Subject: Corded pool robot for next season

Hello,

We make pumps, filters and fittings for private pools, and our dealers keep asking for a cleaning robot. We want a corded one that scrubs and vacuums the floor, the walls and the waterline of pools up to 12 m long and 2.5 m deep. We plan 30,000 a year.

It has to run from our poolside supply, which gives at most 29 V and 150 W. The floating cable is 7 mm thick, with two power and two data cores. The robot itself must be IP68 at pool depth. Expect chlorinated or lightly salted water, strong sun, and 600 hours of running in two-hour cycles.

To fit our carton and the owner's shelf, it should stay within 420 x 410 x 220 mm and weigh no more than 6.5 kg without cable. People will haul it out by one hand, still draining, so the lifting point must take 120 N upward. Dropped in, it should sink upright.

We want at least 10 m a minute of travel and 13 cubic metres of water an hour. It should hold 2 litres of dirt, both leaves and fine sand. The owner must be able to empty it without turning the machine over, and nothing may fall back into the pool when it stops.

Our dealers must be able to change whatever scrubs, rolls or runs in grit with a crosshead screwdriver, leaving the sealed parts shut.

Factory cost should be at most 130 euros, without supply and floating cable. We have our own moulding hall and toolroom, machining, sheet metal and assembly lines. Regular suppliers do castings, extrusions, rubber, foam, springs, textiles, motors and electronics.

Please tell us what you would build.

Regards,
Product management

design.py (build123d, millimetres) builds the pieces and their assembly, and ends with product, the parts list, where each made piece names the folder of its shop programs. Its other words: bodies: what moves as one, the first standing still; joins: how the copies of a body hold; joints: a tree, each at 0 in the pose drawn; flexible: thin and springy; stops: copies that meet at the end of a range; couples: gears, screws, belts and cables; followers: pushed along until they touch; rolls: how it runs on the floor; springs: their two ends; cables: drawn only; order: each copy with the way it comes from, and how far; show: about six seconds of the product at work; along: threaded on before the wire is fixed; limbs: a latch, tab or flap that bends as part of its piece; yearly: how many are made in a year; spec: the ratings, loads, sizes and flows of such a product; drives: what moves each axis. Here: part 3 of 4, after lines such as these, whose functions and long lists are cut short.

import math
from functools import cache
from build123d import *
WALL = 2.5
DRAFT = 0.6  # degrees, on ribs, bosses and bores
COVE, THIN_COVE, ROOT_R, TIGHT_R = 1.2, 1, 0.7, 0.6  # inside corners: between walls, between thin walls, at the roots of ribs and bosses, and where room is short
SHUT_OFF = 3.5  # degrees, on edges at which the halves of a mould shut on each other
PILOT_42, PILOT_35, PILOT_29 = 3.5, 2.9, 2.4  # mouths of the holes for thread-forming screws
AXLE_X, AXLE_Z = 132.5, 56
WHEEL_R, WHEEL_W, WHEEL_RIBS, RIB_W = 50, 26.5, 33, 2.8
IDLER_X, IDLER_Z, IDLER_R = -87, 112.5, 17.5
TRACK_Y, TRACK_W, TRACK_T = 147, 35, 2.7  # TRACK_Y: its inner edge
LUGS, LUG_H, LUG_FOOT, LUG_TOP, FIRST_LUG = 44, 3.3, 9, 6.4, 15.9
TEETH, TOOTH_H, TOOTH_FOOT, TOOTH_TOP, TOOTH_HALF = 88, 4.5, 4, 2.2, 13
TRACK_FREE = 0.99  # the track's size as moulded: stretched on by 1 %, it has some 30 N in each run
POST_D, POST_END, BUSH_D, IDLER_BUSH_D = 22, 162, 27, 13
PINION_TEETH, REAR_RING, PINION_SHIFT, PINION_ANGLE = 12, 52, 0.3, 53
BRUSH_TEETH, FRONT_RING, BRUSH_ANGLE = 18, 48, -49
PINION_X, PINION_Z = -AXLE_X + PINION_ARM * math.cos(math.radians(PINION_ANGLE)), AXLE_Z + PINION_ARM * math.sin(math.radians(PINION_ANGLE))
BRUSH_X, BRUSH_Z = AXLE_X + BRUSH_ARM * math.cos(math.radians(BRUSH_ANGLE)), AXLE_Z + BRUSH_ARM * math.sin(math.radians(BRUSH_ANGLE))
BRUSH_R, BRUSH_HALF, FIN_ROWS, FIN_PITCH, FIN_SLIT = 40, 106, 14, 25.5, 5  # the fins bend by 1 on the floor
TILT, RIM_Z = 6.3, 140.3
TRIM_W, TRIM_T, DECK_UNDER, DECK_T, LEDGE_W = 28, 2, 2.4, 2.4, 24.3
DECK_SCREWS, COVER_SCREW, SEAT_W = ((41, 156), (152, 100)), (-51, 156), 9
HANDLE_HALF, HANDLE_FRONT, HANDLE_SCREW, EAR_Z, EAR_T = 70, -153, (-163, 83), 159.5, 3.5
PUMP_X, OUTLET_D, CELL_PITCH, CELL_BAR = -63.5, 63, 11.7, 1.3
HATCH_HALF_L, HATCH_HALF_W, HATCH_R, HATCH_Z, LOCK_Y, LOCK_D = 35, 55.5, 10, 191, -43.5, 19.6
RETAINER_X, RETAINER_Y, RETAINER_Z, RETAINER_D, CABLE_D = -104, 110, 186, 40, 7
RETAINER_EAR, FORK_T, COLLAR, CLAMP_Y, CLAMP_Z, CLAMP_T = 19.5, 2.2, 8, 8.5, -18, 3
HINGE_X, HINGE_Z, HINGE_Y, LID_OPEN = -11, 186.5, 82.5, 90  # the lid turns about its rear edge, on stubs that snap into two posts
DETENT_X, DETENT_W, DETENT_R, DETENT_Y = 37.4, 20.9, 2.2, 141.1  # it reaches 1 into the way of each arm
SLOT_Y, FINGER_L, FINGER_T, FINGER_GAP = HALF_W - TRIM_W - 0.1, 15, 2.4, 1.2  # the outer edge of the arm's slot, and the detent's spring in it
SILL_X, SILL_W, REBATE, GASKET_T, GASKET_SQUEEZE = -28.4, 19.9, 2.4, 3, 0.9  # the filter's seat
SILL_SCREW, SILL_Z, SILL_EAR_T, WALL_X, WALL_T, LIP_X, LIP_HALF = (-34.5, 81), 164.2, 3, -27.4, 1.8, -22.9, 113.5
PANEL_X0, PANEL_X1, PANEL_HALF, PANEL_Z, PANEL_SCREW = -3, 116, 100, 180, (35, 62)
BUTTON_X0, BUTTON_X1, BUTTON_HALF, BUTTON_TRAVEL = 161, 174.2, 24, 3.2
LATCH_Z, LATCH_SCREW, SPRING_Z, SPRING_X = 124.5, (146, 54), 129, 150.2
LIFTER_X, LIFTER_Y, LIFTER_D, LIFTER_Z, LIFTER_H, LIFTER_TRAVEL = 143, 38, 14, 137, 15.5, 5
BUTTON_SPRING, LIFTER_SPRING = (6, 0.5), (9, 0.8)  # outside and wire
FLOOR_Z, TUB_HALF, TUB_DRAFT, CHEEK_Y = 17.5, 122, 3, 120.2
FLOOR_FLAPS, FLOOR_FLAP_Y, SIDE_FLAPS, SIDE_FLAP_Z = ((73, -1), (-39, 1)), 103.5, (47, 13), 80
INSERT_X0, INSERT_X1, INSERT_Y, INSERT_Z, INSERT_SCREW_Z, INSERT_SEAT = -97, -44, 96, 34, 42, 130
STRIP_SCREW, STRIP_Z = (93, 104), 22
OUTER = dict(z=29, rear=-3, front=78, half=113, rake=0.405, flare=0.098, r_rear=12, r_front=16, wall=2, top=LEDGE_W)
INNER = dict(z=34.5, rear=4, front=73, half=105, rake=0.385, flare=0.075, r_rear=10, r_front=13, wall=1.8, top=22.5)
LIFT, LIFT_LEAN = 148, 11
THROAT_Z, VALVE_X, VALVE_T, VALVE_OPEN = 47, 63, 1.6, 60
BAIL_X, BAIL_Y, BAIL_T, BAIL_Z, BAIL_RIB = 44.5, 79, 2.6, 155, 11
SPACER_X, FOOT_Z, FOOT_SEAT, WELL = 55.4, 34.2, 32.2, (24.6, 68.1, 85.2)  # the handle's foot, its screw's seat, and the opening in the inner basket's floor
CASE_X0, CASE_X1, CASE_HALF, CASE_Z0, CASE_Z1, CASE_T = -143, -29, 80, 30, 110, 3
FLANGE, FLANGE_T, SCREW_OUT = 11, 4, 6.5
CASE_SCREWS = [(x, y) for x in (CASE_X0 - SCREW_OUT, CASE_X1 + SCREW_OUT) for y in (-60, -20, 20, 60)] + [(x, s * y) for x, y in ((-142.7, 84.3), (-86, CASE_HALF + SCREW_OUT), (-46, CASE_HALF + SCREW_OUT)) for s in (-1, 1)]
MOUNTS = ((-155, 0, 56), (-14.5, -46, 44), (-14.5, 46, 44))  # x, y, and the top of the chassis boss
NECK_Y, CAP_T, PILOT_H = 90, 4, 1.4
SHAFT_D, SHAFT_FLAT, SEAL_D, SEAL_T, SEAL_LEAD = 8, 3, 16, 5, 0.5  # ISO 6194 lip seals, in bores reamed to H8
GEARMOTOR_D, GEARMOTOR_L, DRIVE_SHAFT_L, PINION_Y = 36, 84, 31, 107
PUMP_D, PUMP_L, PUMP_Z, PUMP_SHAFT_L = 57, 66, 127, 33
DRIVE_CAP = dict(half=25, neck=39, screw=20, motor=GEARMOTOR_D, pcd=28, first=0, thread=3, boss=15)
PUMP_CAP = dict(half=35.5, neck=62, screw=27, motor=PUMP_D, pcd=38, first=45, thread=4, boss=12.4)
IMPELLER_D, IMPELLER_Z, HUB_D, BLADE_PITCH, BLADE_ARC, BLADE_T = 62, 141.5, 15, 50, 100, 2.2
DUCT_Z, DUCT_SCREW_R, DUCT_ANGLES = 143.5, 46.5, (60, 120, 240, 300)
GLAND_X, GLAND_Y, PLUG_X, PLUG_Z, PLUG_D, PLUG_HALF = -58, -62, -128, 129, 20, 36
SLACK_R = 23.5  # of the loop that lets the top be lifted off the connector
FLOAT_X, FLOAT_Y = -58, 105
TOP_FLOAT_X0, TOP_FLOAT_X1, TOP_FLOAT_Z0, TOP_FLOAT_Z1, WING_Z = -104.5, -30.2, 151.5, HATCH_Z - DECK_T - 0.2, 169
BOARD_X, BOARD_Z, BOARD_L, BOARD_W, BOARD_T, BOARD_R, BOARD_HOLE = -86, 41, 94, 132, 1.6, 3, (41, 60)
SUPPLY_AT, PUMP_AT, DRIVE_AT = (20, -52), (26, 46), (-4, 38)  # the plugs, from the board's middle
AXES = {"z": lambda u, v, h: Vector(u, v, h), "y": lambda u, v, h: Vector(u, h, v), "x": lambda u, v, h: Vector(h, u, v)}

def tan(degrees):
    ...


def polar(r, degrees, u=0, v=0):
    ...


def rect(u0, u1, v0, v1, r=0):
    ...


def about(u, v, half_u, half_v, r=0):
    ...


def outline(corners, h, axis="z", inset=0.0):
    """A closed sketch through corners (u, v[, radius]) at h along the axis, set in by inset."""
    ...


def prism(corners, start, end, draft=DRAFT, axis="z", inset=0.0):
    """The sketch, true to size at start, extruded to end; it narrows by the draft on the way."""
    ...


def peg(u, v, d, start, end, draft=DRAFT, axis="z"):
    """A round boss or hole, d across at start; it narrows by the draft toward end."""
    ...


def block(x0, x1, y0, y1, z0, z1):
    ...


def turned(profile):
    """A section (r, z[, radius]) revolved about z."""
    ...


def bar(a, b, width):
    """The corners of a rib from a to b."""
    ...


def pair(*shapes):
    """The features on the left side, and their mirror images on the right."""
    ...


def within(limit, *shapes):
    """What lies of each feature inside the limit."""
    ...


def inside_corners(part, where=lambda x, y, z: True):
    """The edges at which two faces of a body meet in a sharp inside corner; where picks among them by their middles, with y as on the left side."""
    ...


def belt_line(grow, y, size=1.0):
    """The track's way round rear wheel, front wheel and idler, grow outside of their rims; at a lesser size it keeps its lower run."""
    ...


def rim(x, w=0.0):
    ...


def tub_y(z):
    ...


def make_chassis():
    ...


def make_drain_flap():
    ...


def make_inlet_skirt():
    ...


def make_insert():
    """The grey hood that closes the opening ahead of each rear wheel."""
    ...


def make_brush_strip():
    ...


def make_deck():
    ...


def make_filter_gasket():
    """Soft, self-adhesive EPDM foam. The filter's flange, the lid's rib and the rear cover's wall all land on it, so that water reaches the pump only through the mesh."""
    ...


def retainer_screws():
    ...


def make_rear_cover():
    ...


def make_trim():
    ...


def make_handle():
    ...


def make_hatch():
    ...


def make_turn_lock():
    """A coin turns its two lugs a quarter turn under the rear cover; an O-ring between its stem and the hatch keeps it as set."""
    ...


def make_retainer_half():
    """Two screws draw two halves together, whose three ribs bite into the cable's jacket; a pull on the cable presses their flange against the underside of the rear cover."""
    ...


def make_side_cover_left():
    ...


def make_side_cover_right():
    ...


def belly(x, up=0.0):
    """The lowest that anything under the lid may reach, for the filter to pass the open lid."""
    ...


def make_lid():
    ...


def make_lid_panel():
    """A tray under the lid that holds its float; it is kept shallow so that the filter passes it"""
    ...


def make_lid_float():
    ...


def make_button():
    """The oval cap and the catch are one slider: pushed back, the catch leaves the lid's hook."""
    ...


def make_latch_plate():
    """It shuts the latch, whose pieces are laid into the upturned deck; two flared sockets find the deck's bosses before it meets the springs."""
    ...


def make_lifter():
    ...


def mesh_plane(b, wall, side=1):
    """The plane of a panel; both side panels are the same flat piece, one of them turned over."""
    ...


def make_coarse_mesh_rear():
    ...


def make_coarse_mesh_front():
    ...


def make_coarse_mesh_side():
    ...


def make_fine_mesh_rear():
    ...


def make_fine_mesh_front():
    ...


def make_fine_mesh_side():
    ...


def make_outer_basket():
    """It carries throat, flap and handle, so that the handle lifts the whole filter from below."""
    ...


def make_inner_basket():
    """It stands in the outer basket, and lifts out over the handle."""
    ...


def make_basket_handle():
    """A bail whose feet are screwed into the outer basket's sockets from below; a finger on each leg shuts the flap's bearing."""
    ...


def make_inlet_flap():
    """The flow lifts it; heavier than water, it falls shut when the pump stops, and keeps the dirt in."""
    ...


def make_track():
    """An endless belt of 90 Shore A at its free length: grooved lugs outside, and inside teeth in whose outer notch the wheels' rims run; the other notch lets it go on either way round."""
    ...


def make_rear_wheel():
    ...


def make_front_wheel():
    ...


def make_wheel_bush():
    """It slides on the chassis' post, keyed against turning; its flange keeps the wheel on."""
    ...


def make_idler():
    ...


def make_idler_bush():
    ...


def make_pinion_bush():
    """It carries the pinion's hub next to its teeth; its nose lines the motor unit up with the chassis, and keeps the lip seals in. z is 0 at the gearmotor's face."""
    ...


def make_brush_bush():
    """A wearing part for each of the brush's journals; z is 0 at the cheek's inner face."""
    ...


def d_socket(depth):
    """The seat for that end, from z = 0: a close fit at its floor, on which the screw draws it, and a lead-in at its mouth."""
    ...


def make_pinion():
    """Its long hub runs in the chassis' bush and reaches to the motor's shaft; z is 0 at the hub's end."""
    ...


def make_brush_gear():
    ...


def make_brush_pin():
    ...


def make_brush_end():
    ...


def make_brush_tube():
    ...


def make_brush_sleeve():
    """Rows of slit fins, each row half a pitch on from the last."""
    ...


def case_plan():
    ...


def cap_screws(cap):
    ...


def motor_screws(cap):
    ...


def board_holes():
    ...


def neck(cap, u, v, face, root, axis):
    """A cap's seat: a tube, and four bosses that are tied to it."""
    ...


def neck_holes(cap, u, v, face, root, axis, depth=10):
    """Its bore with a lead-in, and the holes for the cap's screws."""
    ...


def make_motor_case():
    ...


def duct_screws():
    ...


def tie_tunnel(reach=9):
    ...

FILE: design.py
@cache
def make_case_lid():
    z, top = CASE_Z1, CASE_Z1 + CASE_T
    gaps = [prism(about(x, 0, 4, half), top - 2, top + 6, -DRAFT) for x, half in ((CASE_X0, 5), (CASE_X1, 20))]  # in the rim, at the tie and at the neck
    inside_rim = prism(case_plan(), top, top + 6, -DRAFT, inset=2)
    with BuildPart() as lid:
        # a plate with a thicker flange all round, and a stiff rim over the O-ring
        add([prism(case_plan(), z, z + FLANGE_T, 0, inset=-FLANGE), prism(case_plan(), top - 1, top + 5).cut(*gaps)])
        add([inside_rim] + [peg(x, y, 10, z - 1, top + 2, 0) for x, y, _ in MOUNTS], mode=Mode.SUBTRACT)
        fillet(inside_corners(lid.part, lambda x, y, z: abs(z - CASE_Z1 - FLANGE_T) < 0.01 and y > 20), THIN_COVE)
        # the neck for the pump's cap, and ribbed posts for the duct
        add(neck(PUMP_CAP, PUMP_X, 0, PUMP_Z, top - 1, "z"))
        add([peg(x, y, 6.8, DUCT_Z, top - 1, -DRAFT) for x, y in duct_screws()] + [prism(bar(polar(33, a, PUMP_X, 0), polar(DUCT_SCREW_R - 2.5, a, PUMP_X, 0), 1.8), PUMP_Z - 1, top - 1, -DRAFT) for a in DUCT_ANGLES])
        fillet(inside_corners(lid.part, lambda x, y, z: CASE_X0 - 1 < x < CASE_X1 + 1 and abs(z - CASE_Z1 - FLANGE_T) > 0.01), TIGHT_R)
        # two saddles for the connector, and a bridge for its tie
        saddle = prism([(PLUG_X - 12, top - 1), (PLUG_X + 12, top - 1), (PLUG_X + 11.5, PLUG_Z - 3), (PLUG_X - 11.5, PLUG_Z - 3)], -40, 40, 0, "y").cut(peg(PLUG_X, PLUG_Z, PLUG_D, -50, 50, 0, "y"))
        add([*pair(*within(saddle, prism(about(PLUG_X, 22, 15, 1.3), top - 1, PLUG_Z))), prism(about(PLUG_X, 0, 3, 5), top - 1, PLUG_Z - PLUG_D / 2)])
        add([*neck_holes(PUMP_CAP, PUMP_X, 0, PUMP_Z, z - 1, "z", PUMP_Z - z - WALL), peg(GLAND_X, GLAND_Y, 16.2, z - 1, top + 1, 0), tie_tunnel()], mode=Mode.SUBTRACT)
        add([peg(x, y, 3.8, z - 1, top + 2, 0) for x, y in CASE_SCREWS] + [peg(x, y, PILOT_35 + 0.1, DUCT_Z + 1, top) for x, y in duct_screws()], mode=Mode.SUBTRACT)
    return lid.part


def cap_casting(cap):
    """It shuts a neck, and carries a motor and its two lip seals. Being metal, it leads the motor's heat into the water and keeps the bonded washers tight."""
    r, inner, boss = cap["neck"] / 2, cap["motor"] / 2 + 0.1, cap["boss"]
    with BuildPart() as casting:
        add(prism(about(0, 0, cap["half"], cap["half"], 5), 0, CAP_T, 3))
        fillet(casting.edges().group_by(Axis.Z)[-1], 0.8)
        add([turned([(0, CAP_T - 1), (10.4, CAP_T - 1), (10.4, CAP_T), (9.75, CAP_T, 0.5), (9.4, boss, 0.4), (0, boss)]), turned([(inner - 2, 0.5), (inner - 2, 0), (inner, 0, 0.5), (inner + 0.15, -2.5, 0.4), (r - 0.25, -2.5, 0.4), (r - 0.08, 0.5)])])
        add(turned([(r + 0.6, -1), (r + 3.1, -1), (r + 2.85, 1.15, 0.3), (r + 0.85, 1.15, 0.3)]), mode=Mode.SUBTRACT)  # the O-ring's groove
        add([peg(u, v, cap["thread"] + 0.3, CAP_T, -1, -3) for u, v in motor_screws(cap)] + [peg(u, v, 3.8, CAP_T, -1, -3) for u, v in cap_screws(cap)], mode=Mode.SUBTRACT)
        add(peg(0, 0, SEAL_D + 2 * SEAL_LEAD, 0, 1.5, 45), mode=Mode.SUBTRACT)
    return casting.part


def reamed_cap(cap):
    """One bore takes the motor's pilot and the seals, which stop on it."""
    with BuildPart() as part:
        add(cap_casting(cap))
        with Locations((0, 0, cap["boss"])):
            CounterSinkHole(SEAL_D / 2, SEAL_D / 2 + SEAL_LEAD, counter_sink_angle=90)
    return part.part


def make_seal_cap():
    return reamed_cap(DRIVE_CAP)


def make_pump_cap():
    return reamed_cap(PUMP_CAP)


def blade(r0, r1, lower, upper, start=0, end=BLADE_ARC):
    """A piece of a left-handed screw surface, from lower to upper about it."""
    z = lambda a: 25 - BLADE_PITCH * a / 360
    angles = [start + (end - start) * k / 8 for k in range(9)]
    return Solid.make_loft([outline(rect(r0, r1, z(a) + lower, z(a) + upper), 0, "y").rotate(Axis.Z, a) for a in angles])


def blade_shadow(lap=0.0):
    """The sector under a blade, which spreads downward from its leading and its trailing edge."""
    apex = BLADE_PITCH * BLADE_ARC / 360 * tan(SHUT_OFF)
    return prism([(apex, 0), (60, 0), polar(80, BLADE_ARC / 2), polar(60, BLADE_ARC, apex)], 27, -5, -SHUT_OFF, inset=lap)


@cache
def make_impeller():
    socket, top = PUMP_Z + PUMP_SHAFT_L - IMPELLER_Z, 29
    with BuildPart() as impeller:
        add(peg(0, 0, HUB_D, 0, top, 1.2))
        with PolarLocations(0, 3):  # each blade, and under it a land on the hub that draws the other way
            add([blade(5.5, IMPELLER_D / 2, -BLADE_T / 2, BLADE_T / 2), *within(blade_shadow(), *within(peg(0, 0, HUB_D + 0.2, 0, top, -1.2), blade(6, 10, -30, 0, -15, BLADE_ARC + 12)))])
        add([*d_socket(socket), peg(0, 0, 4.3, socket - 1, socket + 5, -DRAFT), peg(0, 0, 8.8, socket + 4, top + 1, -DRAFT)], mode=Mode.SUBTRACT)
    return impeller.part


def make_duct():
    r, high = OUTLET_D / 2 + 0.5, HATCH_Z - DECK_T - 0.3 - DUCT_Z
    with BuildPart() as duct:
        add(turned([(r + 4, 0), (r + 6.6, 0), (r + 6.6, WALL), (r + 2.6, 7, 3), (r + 2.1, high), (r, high), (r + 0.42, 5.5, 5)]))
        with Locations([Rot(0, 0, a) for a in DUCT_ANGLES]):
            add(prism(rect(r + 5, DUCT_SCREW_R + 4.5, -4.5, 4.5, 1.5), 0, WALL, 0).cut(peg(DUCT_SCREW_R, 0, 3.8, -1, 4, 0)))
    return duct.part


def make_side_float():
    with BuildPart() as foam:
        add(prism(about(0, 0, 27, 11.3, 5), -32, 0, 1).fuse(prism(about(0, 0, 27, 11.3, 5), -32, -64, 1)))
        add(peg(0, 0, 7.65, 0, -32), mode=Mode.SUBTRACT)
    return foam.part


def lock_pocket(inset=0.0):
    return prism(rect(PUMP_X - 9, PUMP_X + 9, LOCK_Y - 9, LOCK_Y + 14, 3), TOP_FLOAT_Z1 - 3.5 + inset, TOP_FLOAT_Z1 + 1, -SHUT_OFF, inset=inset)

def make_top_float():
    """A horseshoe round the duct, high in the body, so that the robot sinks upright; its wings clear the cables."""
    x0, x1, top = TOP_FLOAT_X0, TOP_FLOAT_X1, TOP_FLOAT_Z1
    wing = [(x1, 114, 5), (-78, 114, 5), (-78, 86, 3), (x0, 86, 5)]
    with BuildPart() as foam:
        add(prism(wing + [(u, -v, r) for u, v, r in wing[::-1]], top, TOP_FLOAT_Z0, 1))
        add(pair(prism(rect(x0 - 5, x1 + 5, 54, 130), WING_Z, TOP_FLOAT_Z0 - 1, -1)), mode=Mode.SUBTRACT)
        add([peg(PUMP_X, 0, OUTLET_D + 5.4, top + 1, TOP_FLOAT_Z0 - 1, -1), prism(rect(PUMP_X, 0, -22, 22), top + 1, TOP_FLOAT_Z0 - 1, -1), lock_pocket(),
             *pair(prism(about(*SILL_SCREW, 4.4, 4.4, 3), top + 1, WING_Z - 1, -1))], mode=Mode.SUBTRACT)
    return foam.part


def make_board():
    with BuildPart() as board:
        with BuildSketch():
            RectangleRounded(BOARD_L, BOARD_W, BOARD_R)
            with Locations(board_holes()):
                Circle(1.6, mode=Mode.SUBTRACT)
        extrude(amount=BOARD_T)
    return board.part


# ================================================================ bought pieces
def screw(d, length, head, high, tip):
    with BuildPart() as part:
        add(turned([(0, -length), (d / 2 - tip[0], -length), (d / 2, tip[1] - length), (d / 2, 0), (head / 2, 0), (head / 2, high * 0.5), (head * 0.32, high), (0, high)]))
        with Locations(Pos(0, 0, high), Pos(0, 0, high) * Rot(0, 0, 90)):
            Box(head * 0.52, d * 0.22, high * 1.1, mode=Mode.SUBTRACT)
    return part.part


def tapping(d, length):
    return screw(d, length, round(1.9 * d, 1), round(0.83 * d, 1), (0.4 * d, 0.8 * d))


def pan_head(d, length):
    return screw(d, length, *{3: (5.6, 2.4), 4: (8, 3.1)}[d], (0.12 * d, 0.12 * d))


def tube(outer, bore, length):
    with BuildPart() as part:
        Cylinder(outer / 2, length, align=(Align.CENTER, Align.CENTER, Align.MIN))
        Hole(bore / 2)
    return part.part


def motor_body(cap, length):
    r, pilot = cap["motor"] / 2, SEAL_D / 2 - 0.02
    with BuildPart() as motor:
        add([turned([(0, -length), (r, -length, 1.5), (r, 0, 0.5), (pilot, 0), (pilot, PILOT_H), (SHAFT_D / 2 + 0.03, PILOT_H), (SHAFT_D / 2 + 0.03, -20), (0, -20)])])
        add([peg(u, v, cap["thread"], 0, -8, 0) for u, v in motor_screws(cap)], mode=Mode.SUBTRACT)
    return motor.part


def motor_shaft(length, flat, thread):
    """Its end is chamfered and its flat runs out in a ramp, so that the seals' lips pass."""
    r = SHAFT_D / 2
    with BuildPart() as shaft:
        add(turned([(0, -19.9), (r, -19.9), (r, length - 1.5), (r - 0.7, length), (0, length)]))
        add([prism([(SHAFT_FLAT, length + 1), (SHAFT_FLAT, length - flat), (r + 0.5, length - flat - 3), (r + 0.5, length + 1)], -5, 5, 0, "y"), peg(0, 0, thread, length, length - 14, 0)], mode=Mode.SUBTRACT)
    return shaft.part


def make_lip_seal():
    r = SEAL_D / 2 + 0.1  # its rubber jacket is so much over size
    with BuildPart() as seal:
        add(turned([(r, 0, 0.4), (r, SEAL_T), (6.8, SEAL_T), (6.8, 1.2), (5.2, 1.2), (5.2, 4.2), (4.4, 4.2), (SHAFT_D / 2 + 0.02, 3.3), (4.5, 0)]))
    return seal.part


def make_case_seal():
    path = outline(case_plan(), 0, inset=-1.3)
    with BuildPart() as seal:
        with BuildSketch(Plane(path.position_at(0), z_dir=path.tangent_at(0))):
            Circle(1.25)
        sweep(path=path)
    return seal.part


def cap_ring(cap):
    with BuildPart() as seal:
        Torus(cap["neck"] / 2 + 1.75, 0.75)
    return seal.part


def make_lock_ring():
    with BuildPart() as seal:
        Torus(6.25, 1.75)
    return seal.part


def make_gland():
    with BuildPart() as gland:
        with BuildSketch():
            RegularPolygon(9.5, 6, major_radius=False)
        extrude(amount=3.5)
        add(turned([(0, -8), (8, -8), (8, 5.5), (10.6, 5.5), (10.6, 19), (7.6, 25), (0, 25)]))
        Hole(CABLE_D / 2)
    return gland.part


def make_gland_nut():
    with BuildPart() as nut:
        with BuildSketch():
            RegularPolygon(9.5, 6, major_radius=False)
            Circle(8, mode=Mode.SUBTRACT)
        extrude(amount=4)
    return nut.part


def make_connector():
    r = PLUG_D / 2
    half = [(0, PLUG_HALF), (6, PLUG_HALF), (8, PLUG_HALF - 9), (r, PLUG_HALF - 10), (r, 15), (r + 1.5, 14), (r + 1.5, 7), (r, 6)]
    with BuildPart() as connector:
        add(turned(half + [(u, -v) for u, v in half[::-1]]))
    return connector.part


def make_cable_tie():
    r, low = PLUG_D / 2, -PLUG_D / 2 - 2.4
    loop = [(-3.6, low, 0.5), (3.6, low, 0.5), (r, -5, r - 3), (r, r, r), (-r, r, r), (-r, -5, r - 3)]
    with BuildPart() as tie:
        add([prism(loop, -2, 2, 0, inset=-1), block(-2.5, 2.5, r + 0.5, r + 4.5, -2.8, 2.8)])
        add(prism(loop, -3, 3, 0), mode=Mode.SUBTRACT)
    return tie.part


def make_desiccant():
    with BuildPart() as pack:
        Box(30, 50, BOARD_Z - CASE_Z0 - CASE_T - 0.2, align=(Align.CENTER, Align.CENTER, Align.MIN))
        fillet(pack.edges(), 2.5)
    return pack.part


# ================================================================ places
SIDES = (-1, 1)  # right, left


def across(x, y, z, side, angle=0):
    """On an axis along y: the piece's z points outward on that side, its x at the angle from +x toward +z."""
    return Plane((x, side * y, z), x_dir=AXES["y"](*polar(1, angle), 0), z_dir=(0, side, 0)).location


def rib_angle(run):
    """A wheel's turn at which its ribs lie between the track's teeth; run: from the rear axle to its lowest point."""
    pitch = belt_line(TRACK_T / 2, 0, TRACK_FREE).length / TEETH
    return -90 + math.degrees(((FIRST_LUG + pitch / 2 - run * TRACK_FREE) % pitch) / (WHEEL_R * TRACK_FREE + TRACK_T / 2))


def meshed(wheel_angle, toward, ring_teeth, teeth):
    return toward + (wheel_angle - toward) * ring_teeth / teeth


REAR_TURN, FRONT_TURN = rib_angle(0) + 22 * 360 / WHEEL_RIBS, rib_angle(2 * AXLE_X)
PINION_TURN, BRUSH_TURN = meshed(REAR_TURN, PINION_ANGLE, REAR_RING, PINION_TEETH), meshed(FRONT_TURN, BRUSH_ANGLE, FRONT_RING, BRUSH_TEETH)
LIFT_WAY = Vector(math.sin(math.radians(LIFT_LEAN)), 0, math.cos(math.radians(LIFT_LEAN)))
HOME, DOWN, LIFTED = Location(), Rot(180, 0, 0), Location(LIFT_WAY * LIFT)
OPENED = Pos(HINGE_X, 0, HINGE_Z) * Rot(0, -LID_OPEN, 0) * Pos(-HINGE_X, 0, -HINGE_Z)
INSERT_X = (INSERT_X0 + INSERT_X1) / 2
BUTTON_SPRING_L, LIFTER_SPRING_L = BUTTON_X0 - SPRING_X, LIFTER_Z + LIFTER_H - 2.2 - LATCH_Z


def drive_axis(y, side, angle=0):
    return across(PINION_X, y, PINION_Z, side, angle)


def brush_axis(y, side):
    return across(BRUSH_X, y, BRUSH_Z, side, BRUSH_TURN)


def side_flap(x, side):
    """Hung by its upper end on the outside of the leaning wall."""
    lean = math.radians(TUB_DRAFT)
    return Plane((x, side * tub_y(SIDE_FLAP_Z), SIDE_FLAP_Z), x_dir=(0, -side * math.sin(lean), -math.cos(lean)), z_dir=(0, -side * math.cos(lean), math.sin(lean))).location


def make_button_spring():
    return tube(BUTTON_SPRING[0], BUTTON_SPRING[0] - 2 * BUTTON_SPRING[1], BUTTON_SPRING_L)


def make_lifter_spring():
    return tube(LIFTER_SPRING[0], LIFTER_SPRING[0] - 2 * LIFTER_SPRING[1], LIFTER_SPRING_L)


if __name__ == "__main__":
    flap, insert, track, bush, idler, idler_bush, pinion = make_drain_flap(), make_insert(), make_track(), make_wheel_bush(), make_idler(), make_idler_bush(), make_pinion()
    brush_end, cap, lifter, half, foam, seal, cap_seal = make_brush_end(), make_seal_cap(), make_lifter(), make_retainer_half(), make_side_float(), make_lip_seal(), cap_ring(DRIVE_CAP)
    gearmotor, drive_shaft, pinion_bush, brush_bush = motor_body(DRIVE_CAP, GEARMOTOR_L), motor_shaft(DRIVE_SHAFT_L, NECK_Y + DRIVE_SHAFT_L - PINION_Y, 3), make_pinion_bush(), make_brush_bush()
    st42_short, st42, st42_wheel, st42_brush, st35, st35_short, st29 = tapping(4.2, 13), tapping(4.2, 16), tapping(4.2, 19), tapping(4.2, 25), tapping(3.5, 13), tapping(3.5, 9.5), tapping(2.9, 9.5)
    st29_long, m3_short, m3, m4_short, m4 = tapping(2.9, 13), pan_head(3, 10), pan_head(3, 16), pan_head(4, 12), pan_head(4, 16)
    bonded3, bonded4, toothed, lifter_spring = tube(7.5, 3.6, 1), tube(9, 4.9, 1), tube(6, 3.2, 0.5), make_lifter_spring()
    coarse_side, fine_side = make_coarse_mesh_side(), make_fine_mesh_side()
    wheel_seat, pinion_seat, roof = POST_END + 2.5, NECK_Y + DRIVE_SHAFT_L + 4, PUMP_Z + CAP_T
    pump_axis, retainer = Pos(PUMP_X, 0, PUMP_Z), [Pos(RETAINER_X, RETAINER_Y, RETAINER_Z) * Rot(0, 0, a) for a in (0, 180)]
    assembly = Compound(children=[
        HOME * make_chassis(),  # Chassis-1
        *[Pos(x, s * FLOOR_FLAP_Y, FLOOR_Z) * Rot(0, 0, 90 - 90 * way) * flap for s in SIDES for x, way in FLOOR_FLAPS],  # Drain flap
        *[side_flap(x, s) * flap for s in SIDES for x in SIDE_FLAPS],  # Drain flap
        Pos(0, 0, FLOOR_Z) * make_inlet_skirt(),  # Inlet skirt-1
        *[Pos(INSERT_X, 0, 0) * Rot(0, 0, 90 - 90 * s) * insert for s in SIDES],  # Insert
        *[across(INSERT_X, INSERT_SEAT + 2.3, INSERT_SCREW_Z, s) * st35_short for s in SIDES],  # Insert screw
        Pos(0, 0, STRIP_Z) * make_brush_strip(),  # Brush strip-1
        *[Pos(STRIP_SCREW[0], s * STRIP_SCREW[1], STRIP_Z - WALL) * DOWN * st35 for s in SIDES],  # Strip screw
        HOME * make_deck(),  # Deck-1
        HOME * make_rear_cover(),  # Rear cover-1
        Pos(0, 0, rim(0, SILL_W)) * Rot(0, TILT, 0) * make_filter_gasket(),  # Filter gasket-1
        *[Pos(SILL_SCREW[0], s * SILL_SCREW[1], SILL_Z - SILL_EAR_T) * DOWN * st35 for s in SIDES],  # Sill screw
        *[Pos(x, s * y, rim(x, SEAT_W)) * st42_short for x, y in (*DECK_SCREWS, COVER_SCREW) for s in SIDES],  # Cover screw
        HOME * make_handle(),  # Handle-1
        *[Pos(HANDLE_SCREW[0], s * HANDLE_SCREW[1], EAR_Z + EAR_T) * st42 for s in SIDES],  # Handle screw
        HOME * make_hatch(),  # Outlet hatch-1
        Pos(PUMP_X, LOCK_Y, HATCH_Z + 4) * make_turn_lock(),  # Turn lock-1
        Pos(PUMP_X, LOCK_Y, HATCH_Z + 2) * make_lock_ring(),  # Lock O-ring-1
        *[place * half for place in retainer],  # Retainer half
        *[place * Pos(CLAMP_T, CLAMP_Y, CLAMP_Z) * Rot(0, 90, 0) * st29_long for place in retainer],  # Clamp screw
        *[Pos(x, y, RETAINER_Z - COLLAR - FORK_T) * DOWN * st29 for x, y in retainer_screws()],  # Retainer screw
        HOME * make_trim(),  # Trim-1
        HOME * make_side_cover_right(),  # Right side cover-1
        HOME * make_side_cover_left(),  # Left side cover-1
        HOME * make_button(),  # Button-1
        Pos(SPRING_X, 0, SPRING_Z) * Rot(0, 90, 0) * make_button_spring(),  # Button spring-1
        *[Pos(LIFTER_X, s * LIFTER_Y, LIFTER_Z) * lifter for s in SIDES],  # Lifter
        *[Pos(LIFTER_X, s * LIFTER_Y, LATCH_Z) * lifter_spring for s in SIDES],  # Lifter spring
        Pos(0, 0, LATCH_Z) * make_latch_plate(),  # Latch plate-1
        *[Pos(LATCH_SCREW[0], s * LATCH_SCREW[1], LATCH_Z - WALL) * DOWN * st35 for s in SIDES],  # Latch screw
        OPENED * make_lid(),  # Lid-1
        OPENED * make_lid_panel(),  # Lid panel-1
        OPENED * make_lid_float(),  # Lid float-1
        *[OPENED * Pos(PANEL_SCREW[0], s * PANEL_SCREW[1], belly(PANEL_SCREW[0], 3.2)) * DOWN * st29 for s in SIDES],  # Panel screw
        LIFTED * make_outer_basket(),  # Outer basket-1
        LIFTED * mesh_plane(OUTER, "rear").location * make_fine_mesh_rear(),  # Fine rear mesh-1
        LIFTED * mesh_plane(OUTER, "front").location * make_fine_mesh_front(),  # Fine front mesh-1
        *[LIFTED * mesh_plane(OUTER, "side", s).location * fine_side for s in SIDES],  # Fine side mesh
        LIFTED * make_inner_basket(),  # Inner basket-1
        LIFTED * mesh_plane(INNER, "rear").location * make_coarse_mesh_rear(),  # Coarse rear mesh-1
        LIFTED * mesh_plane(INNER, "front").location * make_coarse_mesh_front(),  # Coarse front mesh-1
        *[LIFTED * mesh_plane(INNER, "side", s).location * coarse_side for s in SIDES],  # Coarse side mesh
        LIFTED * make_basket_handle(),  # Basket handle-1
        *[LIFTED * Pos(BAIL_X, s * BAIL_Y, FOOT_SEAT) * DOWN * st35 for s in SIDES],  # Basket screw
        LIFTED * Pos(VALVE_X, 0, THROAT_Z + VALVE_T / 2) * make_inlet_flap(),  # Inlet flap-1
        *[Pos(0, s * (TRACK_Y + TRACK_W / 2), 0) * track for s in SIDES],  # Track
        *[across(-AXLE_X, TRACK_Y, AXLE_Z, s, REAR_TURN) * make_rear_wheel() for s in SIDES],  # Rear wheel
        *[across(AXLE_X, TRACK_Y, AXLE_Z, s, FRONT_TURN) * make_front_wheel() for s in SIDES],  # Front wheel
        *[across(x, TRACK_Y, AXLE_Z, s, a) * bush for x, a in ((-AXLE_X, PINION_ANGLE), (AXLE_X, BRUSH_ANGLE)) for s in SIDES],  # Wheel bush
        *[across(IDLER_X, TRACK_Y, IDLER_Z, s) * idler for s in SIDES],  # Idler
        *[across(IDLER_X, TRACK_Y, IDLER_Z, s) * idler_bush for s in SIDES],  # Idler bush
        *[across(x, wheel_seat, z, s) * st42_wheel for x, z in ((-AXLE_X, AXLE_Z), (AXLE_X, AXLE_Z), (IDLER_X, IDLER_Z)) for s in SIDES],  # Wheel screw
        *[drive_axis(NECK_Y, s, PINION_ANGLE + 90) * pinion_bush for s in SIDES],  # Pinion bush
        *[drive_axis(PINION_Y, s, PINION_TURN) * pinion for s in SIDES],  # Pinion
        *[drive_axis(pinion_seat, s) * toothed for s in SIDES],  # Toothed washer
        *[drive_axis(pinion_seat + 0.5, s) * m3 for s in SIDES],  # Pinion screw
        brush_axis(0, 1) * make_brush_tube(),  # Brush tube-1
        across(BRUSH_X, 0, BRUSH_Z, 1, 180 / FIN_ROWS - 90) * make_brush_sleeve(),  # Brush sleeve-1
        *[brush_axis(BRUSH_HALF, s) * brush_end for s in SIDES],  # Brush end
        *[across(BRUSH_X, CHEEK_Y, BRUSH_Z, s, BRUSH_ANGLE + 90) * brush_bush for s in SIDES],  # Brush bush
        brush_axis(BRUSH_HALF, -1) * make_brush_gear(),  # Brush gear-1
        brush_axis(BRUSH_HALF, 1) * make_brush_pin(),  # Brush pin-1
        *[brush_axis(BRUSH_HALF + 16, s) * st42_brush for s in SIDES],  # Brush screw
        HOME * make_motor_case(),  # Motor case-1
        *[Pos(x, y, z + CASE_T) * st42 for x, y, z in MOUNTS],  # Unit screw
        *[Pos(FLOAT_X, s * FLOAT_Y, CASE_Z1 - 3) * foam for s in SIDES],  # Side float
        Pos(BOARD_X, 0, CASE_Z0 + CASE_T) * make_desiccant(),  # Desiccant-1
        Pos(BOARD_X, 0, BOARD_Z) * make_board(),  # Control board-1
        *[Pos(BOARD_X + x, y, BOARD_Z + BOARD_T) * st29 for x, y in board_holes()],  # Board screw
        *[drive_axis(NECK_Y, s) * gearmotor for s in SIDES],  # Gearmotor
        *[drive_axis(NECK_Y, s, PINION_TURN) * drive_shaft for s in SIDES],  # Gearmotor shaft
        *[drive_axis(NECK_Y, s) * cap for s in SIDES],  # Seal cap
        *[drive_axis(NECK_Y + 0.4, s) * cap_seal for s in SIDES],  # Cap O-ring
        *[drive_axis(NECK_Y + PILOT_H + k * SEAL_T, s) * seal for s in SIDES for k in (0, 1)],  # Lip seal
        *[drive_axis(NECK_Y + CAP_T, s) * Pos(u, v) * bonded3 for s in SIDES for u, v in motor_screws(DRIVE_CAP)],  # Gearmotor washer
        *[drive_axis(NECK_Y + CAP_T + 1, s) * Pos(u, v) * m3_short for s in SIDES for u, v in motor_screws(DRIVE_CAP)],  # Gearmotor screw
        *[drive_axis(NECK_Y + CAP_T, s) * Pos(u, v) * st35 for s in SIDES for u, v in cap_screws(DRIVE_CAP)],  # Cap screw
        Pos(0, 0, CASE_Z1 - 0.65) * make_case_seal(),  # Case O-ring-1
        HOME * make_case_lid(),  # Case lid-1
        *[Pos(x, y, CASE_Z1 + FLANGE_T) * st35 for x, y in CASE_SCREWS],  # Case screw
        pump_axis * make_pump_cap(),  # Pump cap-1
        pump_axis * Pos(0, 0, 0.4) * cap_ring(PUMP_CAP),  # Pump O-ring-1
        *[Pos(PUMP_X + u, v, roof) * st35 for u, v in cap_screws(PUMP_CAP)],  # Cap screw
        pump_axis * motor_body(PUMP_CAP, PUMP_L),  # Pump motor-1
        pump_axis * motor_shaft(PUMP_SHAFT_L, PUMP_Z + PUMP_SHAFT_L - IMPELLER_Z, 4),  # Pump shaft-1
        *[pump_axis * Pos(0, 0, PILOT_H + k * SEAL_T) * seal for k in (0, 1)],  # Lip seal
        *[Pos(PUMP_X + u, v, roof) * bonded4 for u, v in motor_screws(PUMP_CAP)],  # Pump washer
        *[Pos(PUMP_X + u, v, roof + 1) * m4_short for u, v in motor_screws(PUMP_CAP)],  # Pump screw
        Pos(PUMP_X, 0, IMPELLER_Z) * make_impeller(),  # Impeller-1
        Pos(PUMP_X, 0, PUMP_Z + PUMP_SHAFT_L + 4) * tube(8, 4.3, 0.5),  # Impeller washer-1
        Pos(PUMP_X, 0, PUMP_Z + PUMP_SHAFT_L + 4.5) * m4,  # Impeller screw-1
        Pos(PUMP_X, 0, DUCT_Z) * make_duct(),  # Duct-1
        *[Pos(x, y, DUCT_Z + WALL) * st35 for x, y in duct_screws()],  # Duct screw
        HOME * make_top_float(),  # Top float-1
        Pos(GLAND_X, GLAND_Y, CASE_Z1 + CASE_T - 0.1) * tube(20, 16, 1.2),  # Gland washer-1
        Pos(GLAND_X, GLAND_Y, CASE_Z1 + CASE_T + 1) * make_gland(),  # Cable gland-1
        Pos(GLAND_X, GLAND_Y, CASE_Z1 - 4) * make_gland_nut(),  # Gland nut-1
        Pos(PLUG_X, 0, PLUG_Z) * Rot(90, 0, 0) * make_connector(),  # Connector-1
        Pos(PLUG_X, 0, PLUG_Z) * Rot(90, 0, 0) * make_cable_tie(),  # Cable tie-1
    ])


# ================================================================ product
WHITE, BLUE, GREY, DARK = "#f2f3f5 plastic", "#1fa6e6 plastic", "#b4b6b9 plastic", "#2b2d30 plastic"
ACETAL, FILLED, BEARING = "acetal (POM)", "PP-GF30", "HDPE"
CAST = "aluminium A380"
DRIVE_UNIT = "DC gear motor 24 V 15 W, 36 mm, two-stage planetary 27:1, with Hall sensor and stainless shaft"
PUMP_UNIT = "brushless motor 29 V 90 W 2800 rpm, 57 mm, with its current-limiting driver for 18 to 50 V, ball bearings and stainless shaft"
X, Y, Z, BELOW = [1, 0, 0], [0, 1, 0], [0, 0, 1], [0, 0, -1]
HANDS = (("right", -1, 1), ("left", 1, 2))  # name, side, number of the copy


def made(folder, material, finish, **more):
    return {"folder": folder, "material": material, "finish": finish, **more}


def steel(name):
    return {"bought": name, "finish": "stainless steel", "material": "stainless steel 316"}


def tapped(d, pitch, places, top, depth):
    return [{"male": False, "d": d, "pitch": pitch, "from": [x, y, top], "to": [x, y, top - depth]} for x, y in places]


def copies(name, *numbers):
    """copies("Pin", 3): Pin-1 to Pin-3; copies("Pin", 5, 8): Pin-5 to Pin-8."""
    first, last = numbers if len(numbers) > 1 else (1, numbers[0])
    return [f"{name}-{k}" for k in range(first, last + 1)]


def put(names, way=None, travel=40, **more):
    return {"put": [names] if isinstance(names, str) else names, **({"from": list(way), "travel": travel} if way else {}), **more}


def lifted(x, y, z):
    return list(Vector(x, y, z) + LIFT_WAY * LIFT)


def hinge(name, moves, at, axis=Y, on="frame", **more):
    return {"name": name, "type": "hinge", "on": on, "moves": moves, "at": list(at), "axis": axis, **more}


def slide(name, moves, at, axis, travel, **more):
    return {"name": name, "type": "slide", "on": "frame", "moves": moves, "at": list(at), "axis": list(axis), "range": travel, **more}


def lead(d, finish, *points):
    return {"d": d, "finish": finish, "through": [["frame", list(at), list(way)] for at, way in points]}


def to_plug(d, colour, plug, pin, *way):
    """A lead along its way, and straight down to its pin on the board."""
    x, y = BOARD_X + plug[0] + pin, plug[1]
    return lead(d, f"{colour} rubber", *way, ((x, y, 88), BELOW), ((x, y, BOARD_Z + BOARD_T), BELOW))


def drive_lead(d, colour, pin, side):
    """It leaves the motor's tail, so that it passes the neck ahead of the motor, and turns back over it."""
    x, y, z = PINION_X + 7 * side + pin - 2, side * (NECK_Y - GEARMOTOR_L), PINION_Z + 3
    return to_plug(d, colour, (DRIVE_AT[0], side * DRIVE_AT[1]), pin, ((x, y, z), (0, -side, 0)), ((x, y - 10 * side, z + 10), Z), ((x, y, z + 20), (0, side, 0)), ((-101 + pin, side * (32 - pin / 2), z + 19), (1, 0.7 * side, -0.3)))


def pump_lead(d, colour, pin):
    """A service loop makes it some 150 long: it is plugged in while the case's lid is held aside."""
    x = PUMP_X - 10 + pin
    return to_plug(d, colour, PUMP_AT, pin, ((x, math.sqrt((PUMP_D / 2) ** 2 - (x - PUMP_X) ** 2), 66), Y), ((x, 59, 66), Y), ((x + 2, 71, 78), (0.2, 0, 1)), ((x + 6, 71, 90), (0.3, 0, 1)), ((x + 11.5, 58.5, 102.5), (0.3, -1, 0)))


def supply_lead(d, colour, pin):
    """A core of the cable, from where its jacket ends under the gland; it has a like loop."""
    y = GLAND_Y - pin / 2
    return to_plug(d, colour, SUPPLY_AT, pin, ((GLAND_X, GLAND_Y - pin / 3, CASE_Z1 - 5), BELOW), ((GLAND_X, y, 78), BELOW), ((GLAND_X - 12, y, 66), (-1, 0, 0)), ((GLAND_X - 24, y, 78), Z), ((GLAND_X - 24, y, 90), Z),
                   ((GLAND_X - 16 + pin / 2, (y + SUPPLY_AT[1]) / 2, 101), (1, 0.6, 0)))


def cartridge(side, n):
    """The seals go in last, over a fitting sleeve on the shaft."""
    out = [0, side, 0]
    return {"group": f"drive {n}", "steps": [put(f"Seal cap-{n}"), put([f"Gearmotor-{n}", f"Gearmotor shaft-{n}"], [0, -side, 0]), put(copies("Gearmotor washer", 4 * n - 3, 4 * n), out), put(copies("Gearmotor screw", 4 * n - 3, 4 * n), out),
                                             put(f"Lip seal-{2 * n - 1}", out), put(f"Lip seal-{2 * n}", out), put(f"Cap O-ring-{n}", [0, -side, 0], 90)]}


def running_gear(side, n):
    out = [0, side, 0]
    return [put(f"Pinion-{n}", out, 80), put(f"Toothed washer-{n}", out, 60), put(f"Pinion screw-{n}", out, 75), put([f"Rear wheel-{n}", f"Front wheel-{n}", f"Idler-{n}"], out, 50),
            put([f"Wheel bush-{n}", f"Wheel bush-{n + 2}", f"Idler bush-{n}"], out), put([f"Wheel screw-{n + k}" for k in (0, 2, 4)], out),
            put(f"Track-{n}", in_place="wound")]


FINE = ["Fine rear mesh-1", "Fine front mesh-1", *copies("Fine side mesh", 2)]
COARSE = ["Coarse rear mesh-1", "Coarse front mesh-1", *copies("Coarse side mesh", 2)]
AT_WORK = {"filter": -LIFT, "lid": LID_OPEN, "inlet flap": VALVE_OPEN}

product = {
    "name": "Robotic pool cleaner",
    "yearly": 30000,
    "pieces": {
        "Chassis": made("chassis", "ABS", WHITE),
        "Drain flap": made("drain_flap", "rubber EPDM", "black rubber"),
        "Inlet skirt": made("inlet_skirt", "TPE", GREY),
        "Insert": made("insert", "ABS", "#77797c plastic"),
        "Brush strip": made("brush_strip", "ABS", GREY),
        "Deck": made("deck", "ABS", WHITE),
        "Rear cover": made("rear_cover", "ABS", WHITE),
        "Filter gasket": made("filter_gasket", "foam", "white foam"),
        "Handle": made("handle", "ABS", WHITE),
        "Outlet hatch": made("hatch", "ABS", WHITE),
        "Turn lock": made("turn_lock", ACETAL, WHITE),
        "Retainer half": made("retainer_half", "ABS", "#8d98a6 plastic"),
        "Trim": made("trim", "ASA", BLUE),
        "Right side cover": made("side_cover_right", "ASA", BLUE),
        "Left side cover": made("side_cover_left", "ASA", BLUE),
        "Button": made("button", ACETAL, WHITE),
        "Button spring": made("button_spring", "stainless steel 316", "stainless steel"),
        "Lifter": made("lifter", ACETAL, WHITE),
        "Lifter spring": made("lifter_spring", "stainless steel 316", "stainless steel"),
        "Latch plate": made("latch_plate", "ABS", WHITE),
        "Lid": made("lid", "ABS", WHITE),
        "Lid panel": made("lid_panel", "ABS", "#dcdde0 plastic"),
        "Lid float": made("lid_float", "foam", "white foam"),
        "Outer basket": made("outer_basket", "PP", "#e6e7e9 plastic"),
        "Inner basket": made("inner_basket", "PP", "#d2d3d6 plastic"),
        **{f"{grade} {wall} mesh": made(f"{grade.lower()}_mesh_{wall}", "fabric", "clear") for grade in ("Fine", "Coarse") for wall in ("rear", "front", "side")},
        "Basket handle": made("basket_handle", "PP", "#e6e7e9 plastic"),
        "Inlet flap": made("inlet_flap", ACETAL, GREY),
        "Track": made("track", "TPU", GREY),
        "Rear wheel": made("rear_wheel", ACETAL, WHITE),
        "Front wheel": made("front_wheel", ACETAL, WHITE),
        "Wheel bush": made("wheel_bush", BEARING, WHITE),
        "Idler": made("idler", ACETAL, WHITE),
        "Idler bush": made("idler_bush", BEARING, WHITE),
        "Pinion": made("pinion", ACETAL, WHITE),
        "Pinion bush": made("pinion_bush", BEARING, WHITE),
        "Brush bush": made("brush_bush", BEARING, WHITE),
        "Brush tube": made("brush_tube", "PVC", GREY),
        "Brush sleeve": made("brush_sleeve", "rubber EPDM", "#8a8c8f plastic"),
        "Brush end": made("brush_end", "ABS", "#9a9c9f plastic"),
        "Brush gear": made("brush_gear", ACETAL, WHITE),
        "Brush pin": made("brush_pin", ACETAL, WHITE),
        "Motor case": made("motor_case", FILLED, DARK),
        "Case lid": made("case_lid", FILLED, DARK),
        "Seal cap": made("seal_cap", CAST, "black paint"),
        "Pump cap": made("pump_cap", CAST, "black paint"),
        "Impeller": made("impeller", FILLED, "#55585c plastic"),
        "Duct": made("duct", FILLED, DARK),
        "Side float": made("side_float", "foam", "white foam"),
        "Top float": made("top_float", "foam", "white foam"),
        "Control board": made("board", "FR4", "green"),
        "Gearmotor": {"bought": DRIVE_UNIT, "finish": "steel", "material": "steel", "grams": 380, "threads": tapped(3, 0.5, motor_screws(DRIVE_CAP), 0, 8)},
        "Gearmotor shaft": {**steel(DRIVE_UNIT), "grams": 20, "threads": tapped(3, 0.5, [(0, 0)], DRIVE_SHAFT_L, 14)},
        "Pump motor": {"bought": PUMP_UNIT, "finish": "blackened steel", "material": "steel", "grams": 830, "threads": tapped(4, 0.7, motor_screws(PUMP_CAP), 0, 8)},
        "Pump shaft": {**steel(PUMP_UNIT), "grams": 20, "threads": tapped(4, 0.7, [(0, 0)], PUMP_SHAFT_L, 14)},
        "Lip seal": {"bought": "rotary shaft lip seal 8 x 16 x 5 NBR, stainless spring", "finish": "black rubber", "material": "rubber NBR", "grams": 1.5},
        "Cap O-ring": {"bought": "ORING 41x1.5", "material": "rubber NBR"},
        "Pump O-ring": {"bought": "ORING 64x1.5", "material": "rubber NBR"},
        "Case O-ring": {"bought": "O-ring 170 x 2.5 NBR", "finish": "black rubber", "material": "rubber NBR", "grams": 3},
        "Lock O-ring": {"bought": "ORING 9x3.5", "material": "rubber EPDM"},
        "Cable gland": {"bought": "GLAND M16"},
        "Gland washer": {"bought": "gland sealing washer 16 x 20 x 1.2 NBR", "finish": "black rubber", "material": "rubber NBR", "grams": 0.2},
        "Gland nut": {"bought": "gland lock nut M16 x 1.5", "finish": DARK, "material": "PA6", "grams": 1, "threads": tapped(16, 1.5, [(0, 0)], 4, 4)},
        "Connector": {"bought": "threaded in-line connector IP68, 4 poles 10 A, plug and socket", "finish": DARK, "material": "PA6", "grams": 35},
        "Cable tie": {"bought": "cable tie 4 x 100", "finish": WHITE, "material": "PA6", "grams": 0.5, "flexible": True},
        "Desiccant": {"bought": "silica gel sachet 10 g", "finish": "#d9b98a paint", "material": "felt", "grams": 10},
        "Toothed washer": {**steel("toothed lock washer DIN 6798 A 3.2"), "grams": 0.1},
        "Impeller washer": {**steel("toothed lock washer DIN 6798 A 4.3"), "grams": 0.1},
        "Gearmotor washer": {**steel("bonded seal M3, 3.6 x 7.5 x 1, stainless ring with NBR lip"), "grams": 0.2},
        "Pump washer": {**steel("bonded seal M4, 4.9 x 9 x 1, stainless ring with NBR lip"), "grams": 0.3},
        # the machine screws are set with threadlocker, and the motors' faces with heat paste
        "Pinion screw": steel("ISO7045 M3x16"),
        "Gearmotor screw": steel("ISO7045 M3x10"),
        "Pump screw": steel("ISO7045 M4x12"),
        "Impeller screw": steel("ISO7045 M4x16"),
        "Cover screw": steel("TAPPING 4.2x13"),
        "Wheel screw": steel("TAPPING 4.2x19"),
        "Brush screw": steel("TAPPING 4.2x25"),
        "Insert screw": steel("TAPPING 3.5x9.5"),
        "Clamp screw": steel("TAPPING 2.9x13"),
        **{f"{name} screw": steel("TAPPING 4.2x16") for name in ("Handle", "Unit")},
        **{f"{name} screw": steel("TAPPING 3.5x13") for name in ("Strip", "Latch", "Sill", "Basket", "Cap", "Case", "Duct")},
        **{f"{name} screw": steel("TAPPING 2.9x9.5") for name in ("Panel", "Board", "Retainer")},
    },

    "bodies": {
        "frame": ["Chassis-1"],
        **{f"{hand} pinion": [f"Pinion-{n}", f"Gearmotor shaft-{n}", f"Toothed washer-{n}", f"Pinion screw-{n}"] for hand, _, n in HANDS},
        **{f"{hand} {name.lower()}": [f"{name}-{n}"] for name in ("Rear wheel", "Front wheel", "Idler", "Lifter") for hand, _, n in HANDS},
        "brush": ["Brush tube-1", "Brush sleeve-1", "Brush gear-1", "Brush pin-1", *copies("Brush end", 2), *copies("Brush screw", 2)],
        "impeller": ["Impeller-1", "Pump shaft-1", "Impeller washer-1", "Impeller screw-1"],
        "lid": ["Lid-1", "Lid panel-1", "Lid float-1", *copies("Panel screw", 2)],
        "filter": ["Outer basket-1", "Inner basket-1", "Basket handle-1", *copies("Basket screw", 2), *FINE, *COARSE],
        "inlet flap": ["Inlet flap-1"],
        "button": ["Button-1"],
    },
    "joins": [
        *[[name, "Chassis-1", "snap"] for name in (*copies("Drain flap", 8), "Inlet skirt-1", "Right side cover-1", "Left side cover-1")],
        ["Trim-1", "Deck-1", "snap"], ["Trim-1", "Rear cover-1", "snap"], ["Lid-1", "Deck-1", "snap"], ["Filter gasket-1", "Deck-1", "glue"], ["Inner basket-1", "Outer basket-1", "rests"],
        *[[name, "Outer basket-1", "overmould"] for name in FINE], *[[name, "Inner basket-1", "overmould"] for name in COARSE],
        ["Brush sleeve-1", "Brush tube-1", "press"], *[[name, "Brush tube-1", "glue"] for name in copies("Brush end", 2)],
        *[[f"Lip seal-{k + 1}", seat, "press"] for k, seat in enumerate(["Seal cap-1"] * 2 + ["Seal cap-2"] * 2 + ["Pump cap-1"] * 2)],
        *[[name, "Motor case-1", "press"] for name in copies("Side float", 2)],
        ["Lock O-ring-1", "Turn lock-1", "press"], ["Lock O-ring-1", "Outlet hatch-1", "press"],
        ["Cable tie-1", "Connector-1", "tie"],
    ],
    "joints": [
        *[hinge(f"{hand} pinion", f"{hand} pinion", (PINION_X, s * PINION_Y, PINION_Z)) for hand, s, _ in HANDS],
        *[hinge(f"{hand} {name}", f"{hand} {name}", (x, s * (TRACK_Y + TRACK_W / 2), z)) for hand, s, _ in HANDS
          for name, x, z in (("rear wheel", -AXLE_X, AXLE_Z), ("front wheel", AXLE_X, AXLE_Z), ("idler", IDLER_X, IDLER_Z))],
        hinge("brush", "brush", (BRUSH_X, 0, BRUSH_Z)),
        hinge("pump", "impeller", (PUMP_X, 0, IMPELLER_Z), Z),
        slide("filter", "filter", lifted(BAIL_X, 0, OUTER["z"]), LIFT_WAY, [-LIFT, 0], comes_out=True, holds_by="posed"),
        hinge("inlet flap", "inlet flap", lifted(VALVE_X, 0, THROAT_Z + VALVE_T / 2), on="filter", range=[0, VALVE_OPEN], holds_by="load"),
        hinge("lid", "lid", (HINGE_X, 0, HINGE_Z), range=[0, LID_OPEN], after={"filter": -LIFT, "button": BUTTON_TRAVEL}, holds_by=["Lid-1", "Deck-1"]),
        slide("button", "button", (BUTTON_X0, 0, SPRING_Z), [-1, 0, 0], [0, BUTTON_TRAVEL]),
        *[slide(f"{hand} lifter", f"{hand} lifter", (LIFTER_X, s * LIFTER_Y, LIFTER_Z), Z, [-LIFTER_TRAVEL, 0]) for hand, s, _ in HANDS],
    ],
    "stops": [{"joint": "lid", "at": 0, "between": ["Lid-1", "Deck-1"]}, {"joint": "lid", "at": LID_OPEN, "between": ["Lid-1", "Deck-1"]}, {"joint": "filter", "at": -LIFT, "between": ["Outer basket-1", "Chassis-1"]},
              {"joint": "button", "at": 0, "between": ["Button-1", "Deck-1"]}],
    "couples": [
        *[{"follows": f"{hand} pinion", "drive": f"{hand} rear wheel", "ratio": REAR_RING / PINION_TEETH, "between": [f"Pinion-{n}", f"Rear wheel-{n}"]} for hand, _, n in HANDS],
        *[{"follows": f"{hand} {name.lower()}", "drive": f"{hand} rear wheel", "between": [f"{name}-{n}", f"Rear wheel-{n}"], "belt": f"Track-{n}"} for hand, _, n in HANDS for name in ("Front wheel", "Idler")],
        {"follows": "brush", "drive": "right front wheel", "ratio": FRONT_RING / BRUSH_TEETH, "between": ["Brush gear-1", "Front wheel-1"]},
    ],
    # the detents keep the open lid up; fingers and arms both give way as they pass
    "limbs": [{"name": f"{hand} detent", "of": "Deck-1", "box": [[DETENT_X - FINGER_L + 0.5, min(s * DETENT_Y - s, s * (SLOT_Y + FINGER_T + 0.5)), 152], [DETENT_X + DETENT_R + 1, max(s * DETENT_Y - s, s * (SLOT_Y + FINGER_T + 0.5)), 165]],
               "at": [DETENT_X - FINGER_L + 0.5, s * (SLOT_Y + FINGER_T / 2), rim(DETENT_X - FINGER_L, DETENT_W)], "axis": [0, 0, s], "range": [0, 4.2]} for hand, s, _ in HANDS],
    "followers": [*[{"joint": f"{hand} lifter", "between": [f"Lifter-{n}", "Lid-1"], "toward": 1} for hand, _, n in HANDS],
                  *[{"joint": f"{hand} detent", "between": [f"{hand} detent", "Lid-1"], "toward": -1} for hand, _, _ in HANDS]],
    "springs": [{"copy": "Button spring-1", "from": ["frame", [SPRING_X, 0, SPRING_Z]], "to": ["button", [BUTTON_X0, 0, SPRING_Z]]},
                *[{"copy": f"Lifter spring-{n}", "from": ["frame", [LIFTER_X, s * LIFTER_Y, LATCH_Z]], "to": [f"{hand} lifter", [LIFTER_X, s * LIFTER_Y, LATCH_Z + LIFTER_SPRING_L]]} for hand, s, n in HANDS]],
    "rolls": {"along": X, "wheels": [[f"{hand} rear wheel", f"Rear wheel-{n}"] for hand, _, n in HANDS]},
    # 0.6 N m and 160 rpm at the pinions is 2.3 N m and 37 rpm at the wheels, and 12 m a minute; the current limit holds a jammed pinion to 1.2 N m.
    # The impeller turns anticlockwise from above; its 50 mm pitch at 2800 rpm gives 15 m3 an hour with a third of slip. The jet presses with 6 N; under water the robot weighs about 3 N.
    "drives": [*[{"joint": f"{hand} rear wheel", "by": [f"Gearmotor-{n}", f"Gearmotor shaft-{n}"], "rated": 2.3, "peak": 4.7, "speed": 220} for hand, _, n in HANDS],
               {"joint": "pump", "by": ["Pump motor-1", "Pump shaft-1"], "rated": 0.25, "peak": 0.5, "speed": 16800}],
    # 29 V, 5.2 A: from the poolside supply by the floating cable (both left out, as far as the retainer), the connector and the gland to J1 and the 7 A fuse; its other two cores are the RS-485 pair.
    # D1 clamps surges at 48 V, which all on this rail bears; the TVS array D3 beside J1 holds the pair between -7 and +12 V. The poolside switch stops all drives.
    # 3.3 V, 0.5 A: from the step-down converter U1, for controller U2, gyroscope U5, transceiver U6, the Hall sensors and the leak probe.
    # Right and left gearmotor, 0.9 A, held to 1.6 A at most: H-bridges U3 and U4, plugs J2 and J3; a red and a black lead each, and a grey four-core for its Hall sensor.
    # U2 pulses them to 24 V at most, and gives the 1.6 A of a start or a jam only below 60 % duty, so that each takes under 1 A from the rail.
    # Pump motor: its own driver, fed by plug J4 over the shunt R1; a red and a black lead, and a grey pair for speed setting and tacho. It takes 3.1 A at most, and gives its peak torque up to half speed.
    "cables": [
        lead(CABLE_D, "#5d6166 rubber", ((PLUG_X, PLUG_HALF, PLUG_Z), Y), ((PLUG_X + SLACK_R, RETAINER_Y - SLACK_R, PLUG_Z), Y), ((PLUG_X, RETAINER_Y, PLUG_Z + 3), (-1, 0, 0.1)), ((PLUG_X - SLACK_R, RETAINER_Y - SLACK_R, PLUG_Z + 7), (0, -1, 0.1)),
             ((PLUG_X, RETAINER_Y - 2 * SLACK_R, PLUG_Z + 10), (1, 0, 0.05)), ((RETAINER_X, RETAINER_Y - SLACK_R, PLUG_Z + 10), Y), ((RETAINER_X, RETAINER_Y, RETAINER_Z + CLAMP_Z - 6), Z), ((RETAINER_X, RETAINER_Y, RETAINER_Z + 8), Z)),
        lead(CABLE_D, "black rubber", ((PLUG_X, -PLUG_HALF, PLUG_Z), (0, -1, 0)), ((PLUG_X + 4, -82, PLUG_Z + 4), (0.4, -1, 0.3)), ((-88, -98, 158), (1, 0.3, 0.5)), ((GLAND_X, GLAND_Y, 140), BELOW), ((GLAND_X, GLAND_Y, CASE_Z1 - 5), BELOW)),
        *[to_board(d, colour, pin) for to_board in (supply_lead, pump_lead) for d, colour, pin in ((2.2, "red", 6), (2.2, "black", 2), (3, "grey", -4))],
        *[drive_lead(d, colour, pin, s) for s in SIDES for d, colour, pin in ((1.6, "red", 6.25), (1.6, "black", 3.75), (3, "grey", -2.5))],
    ],
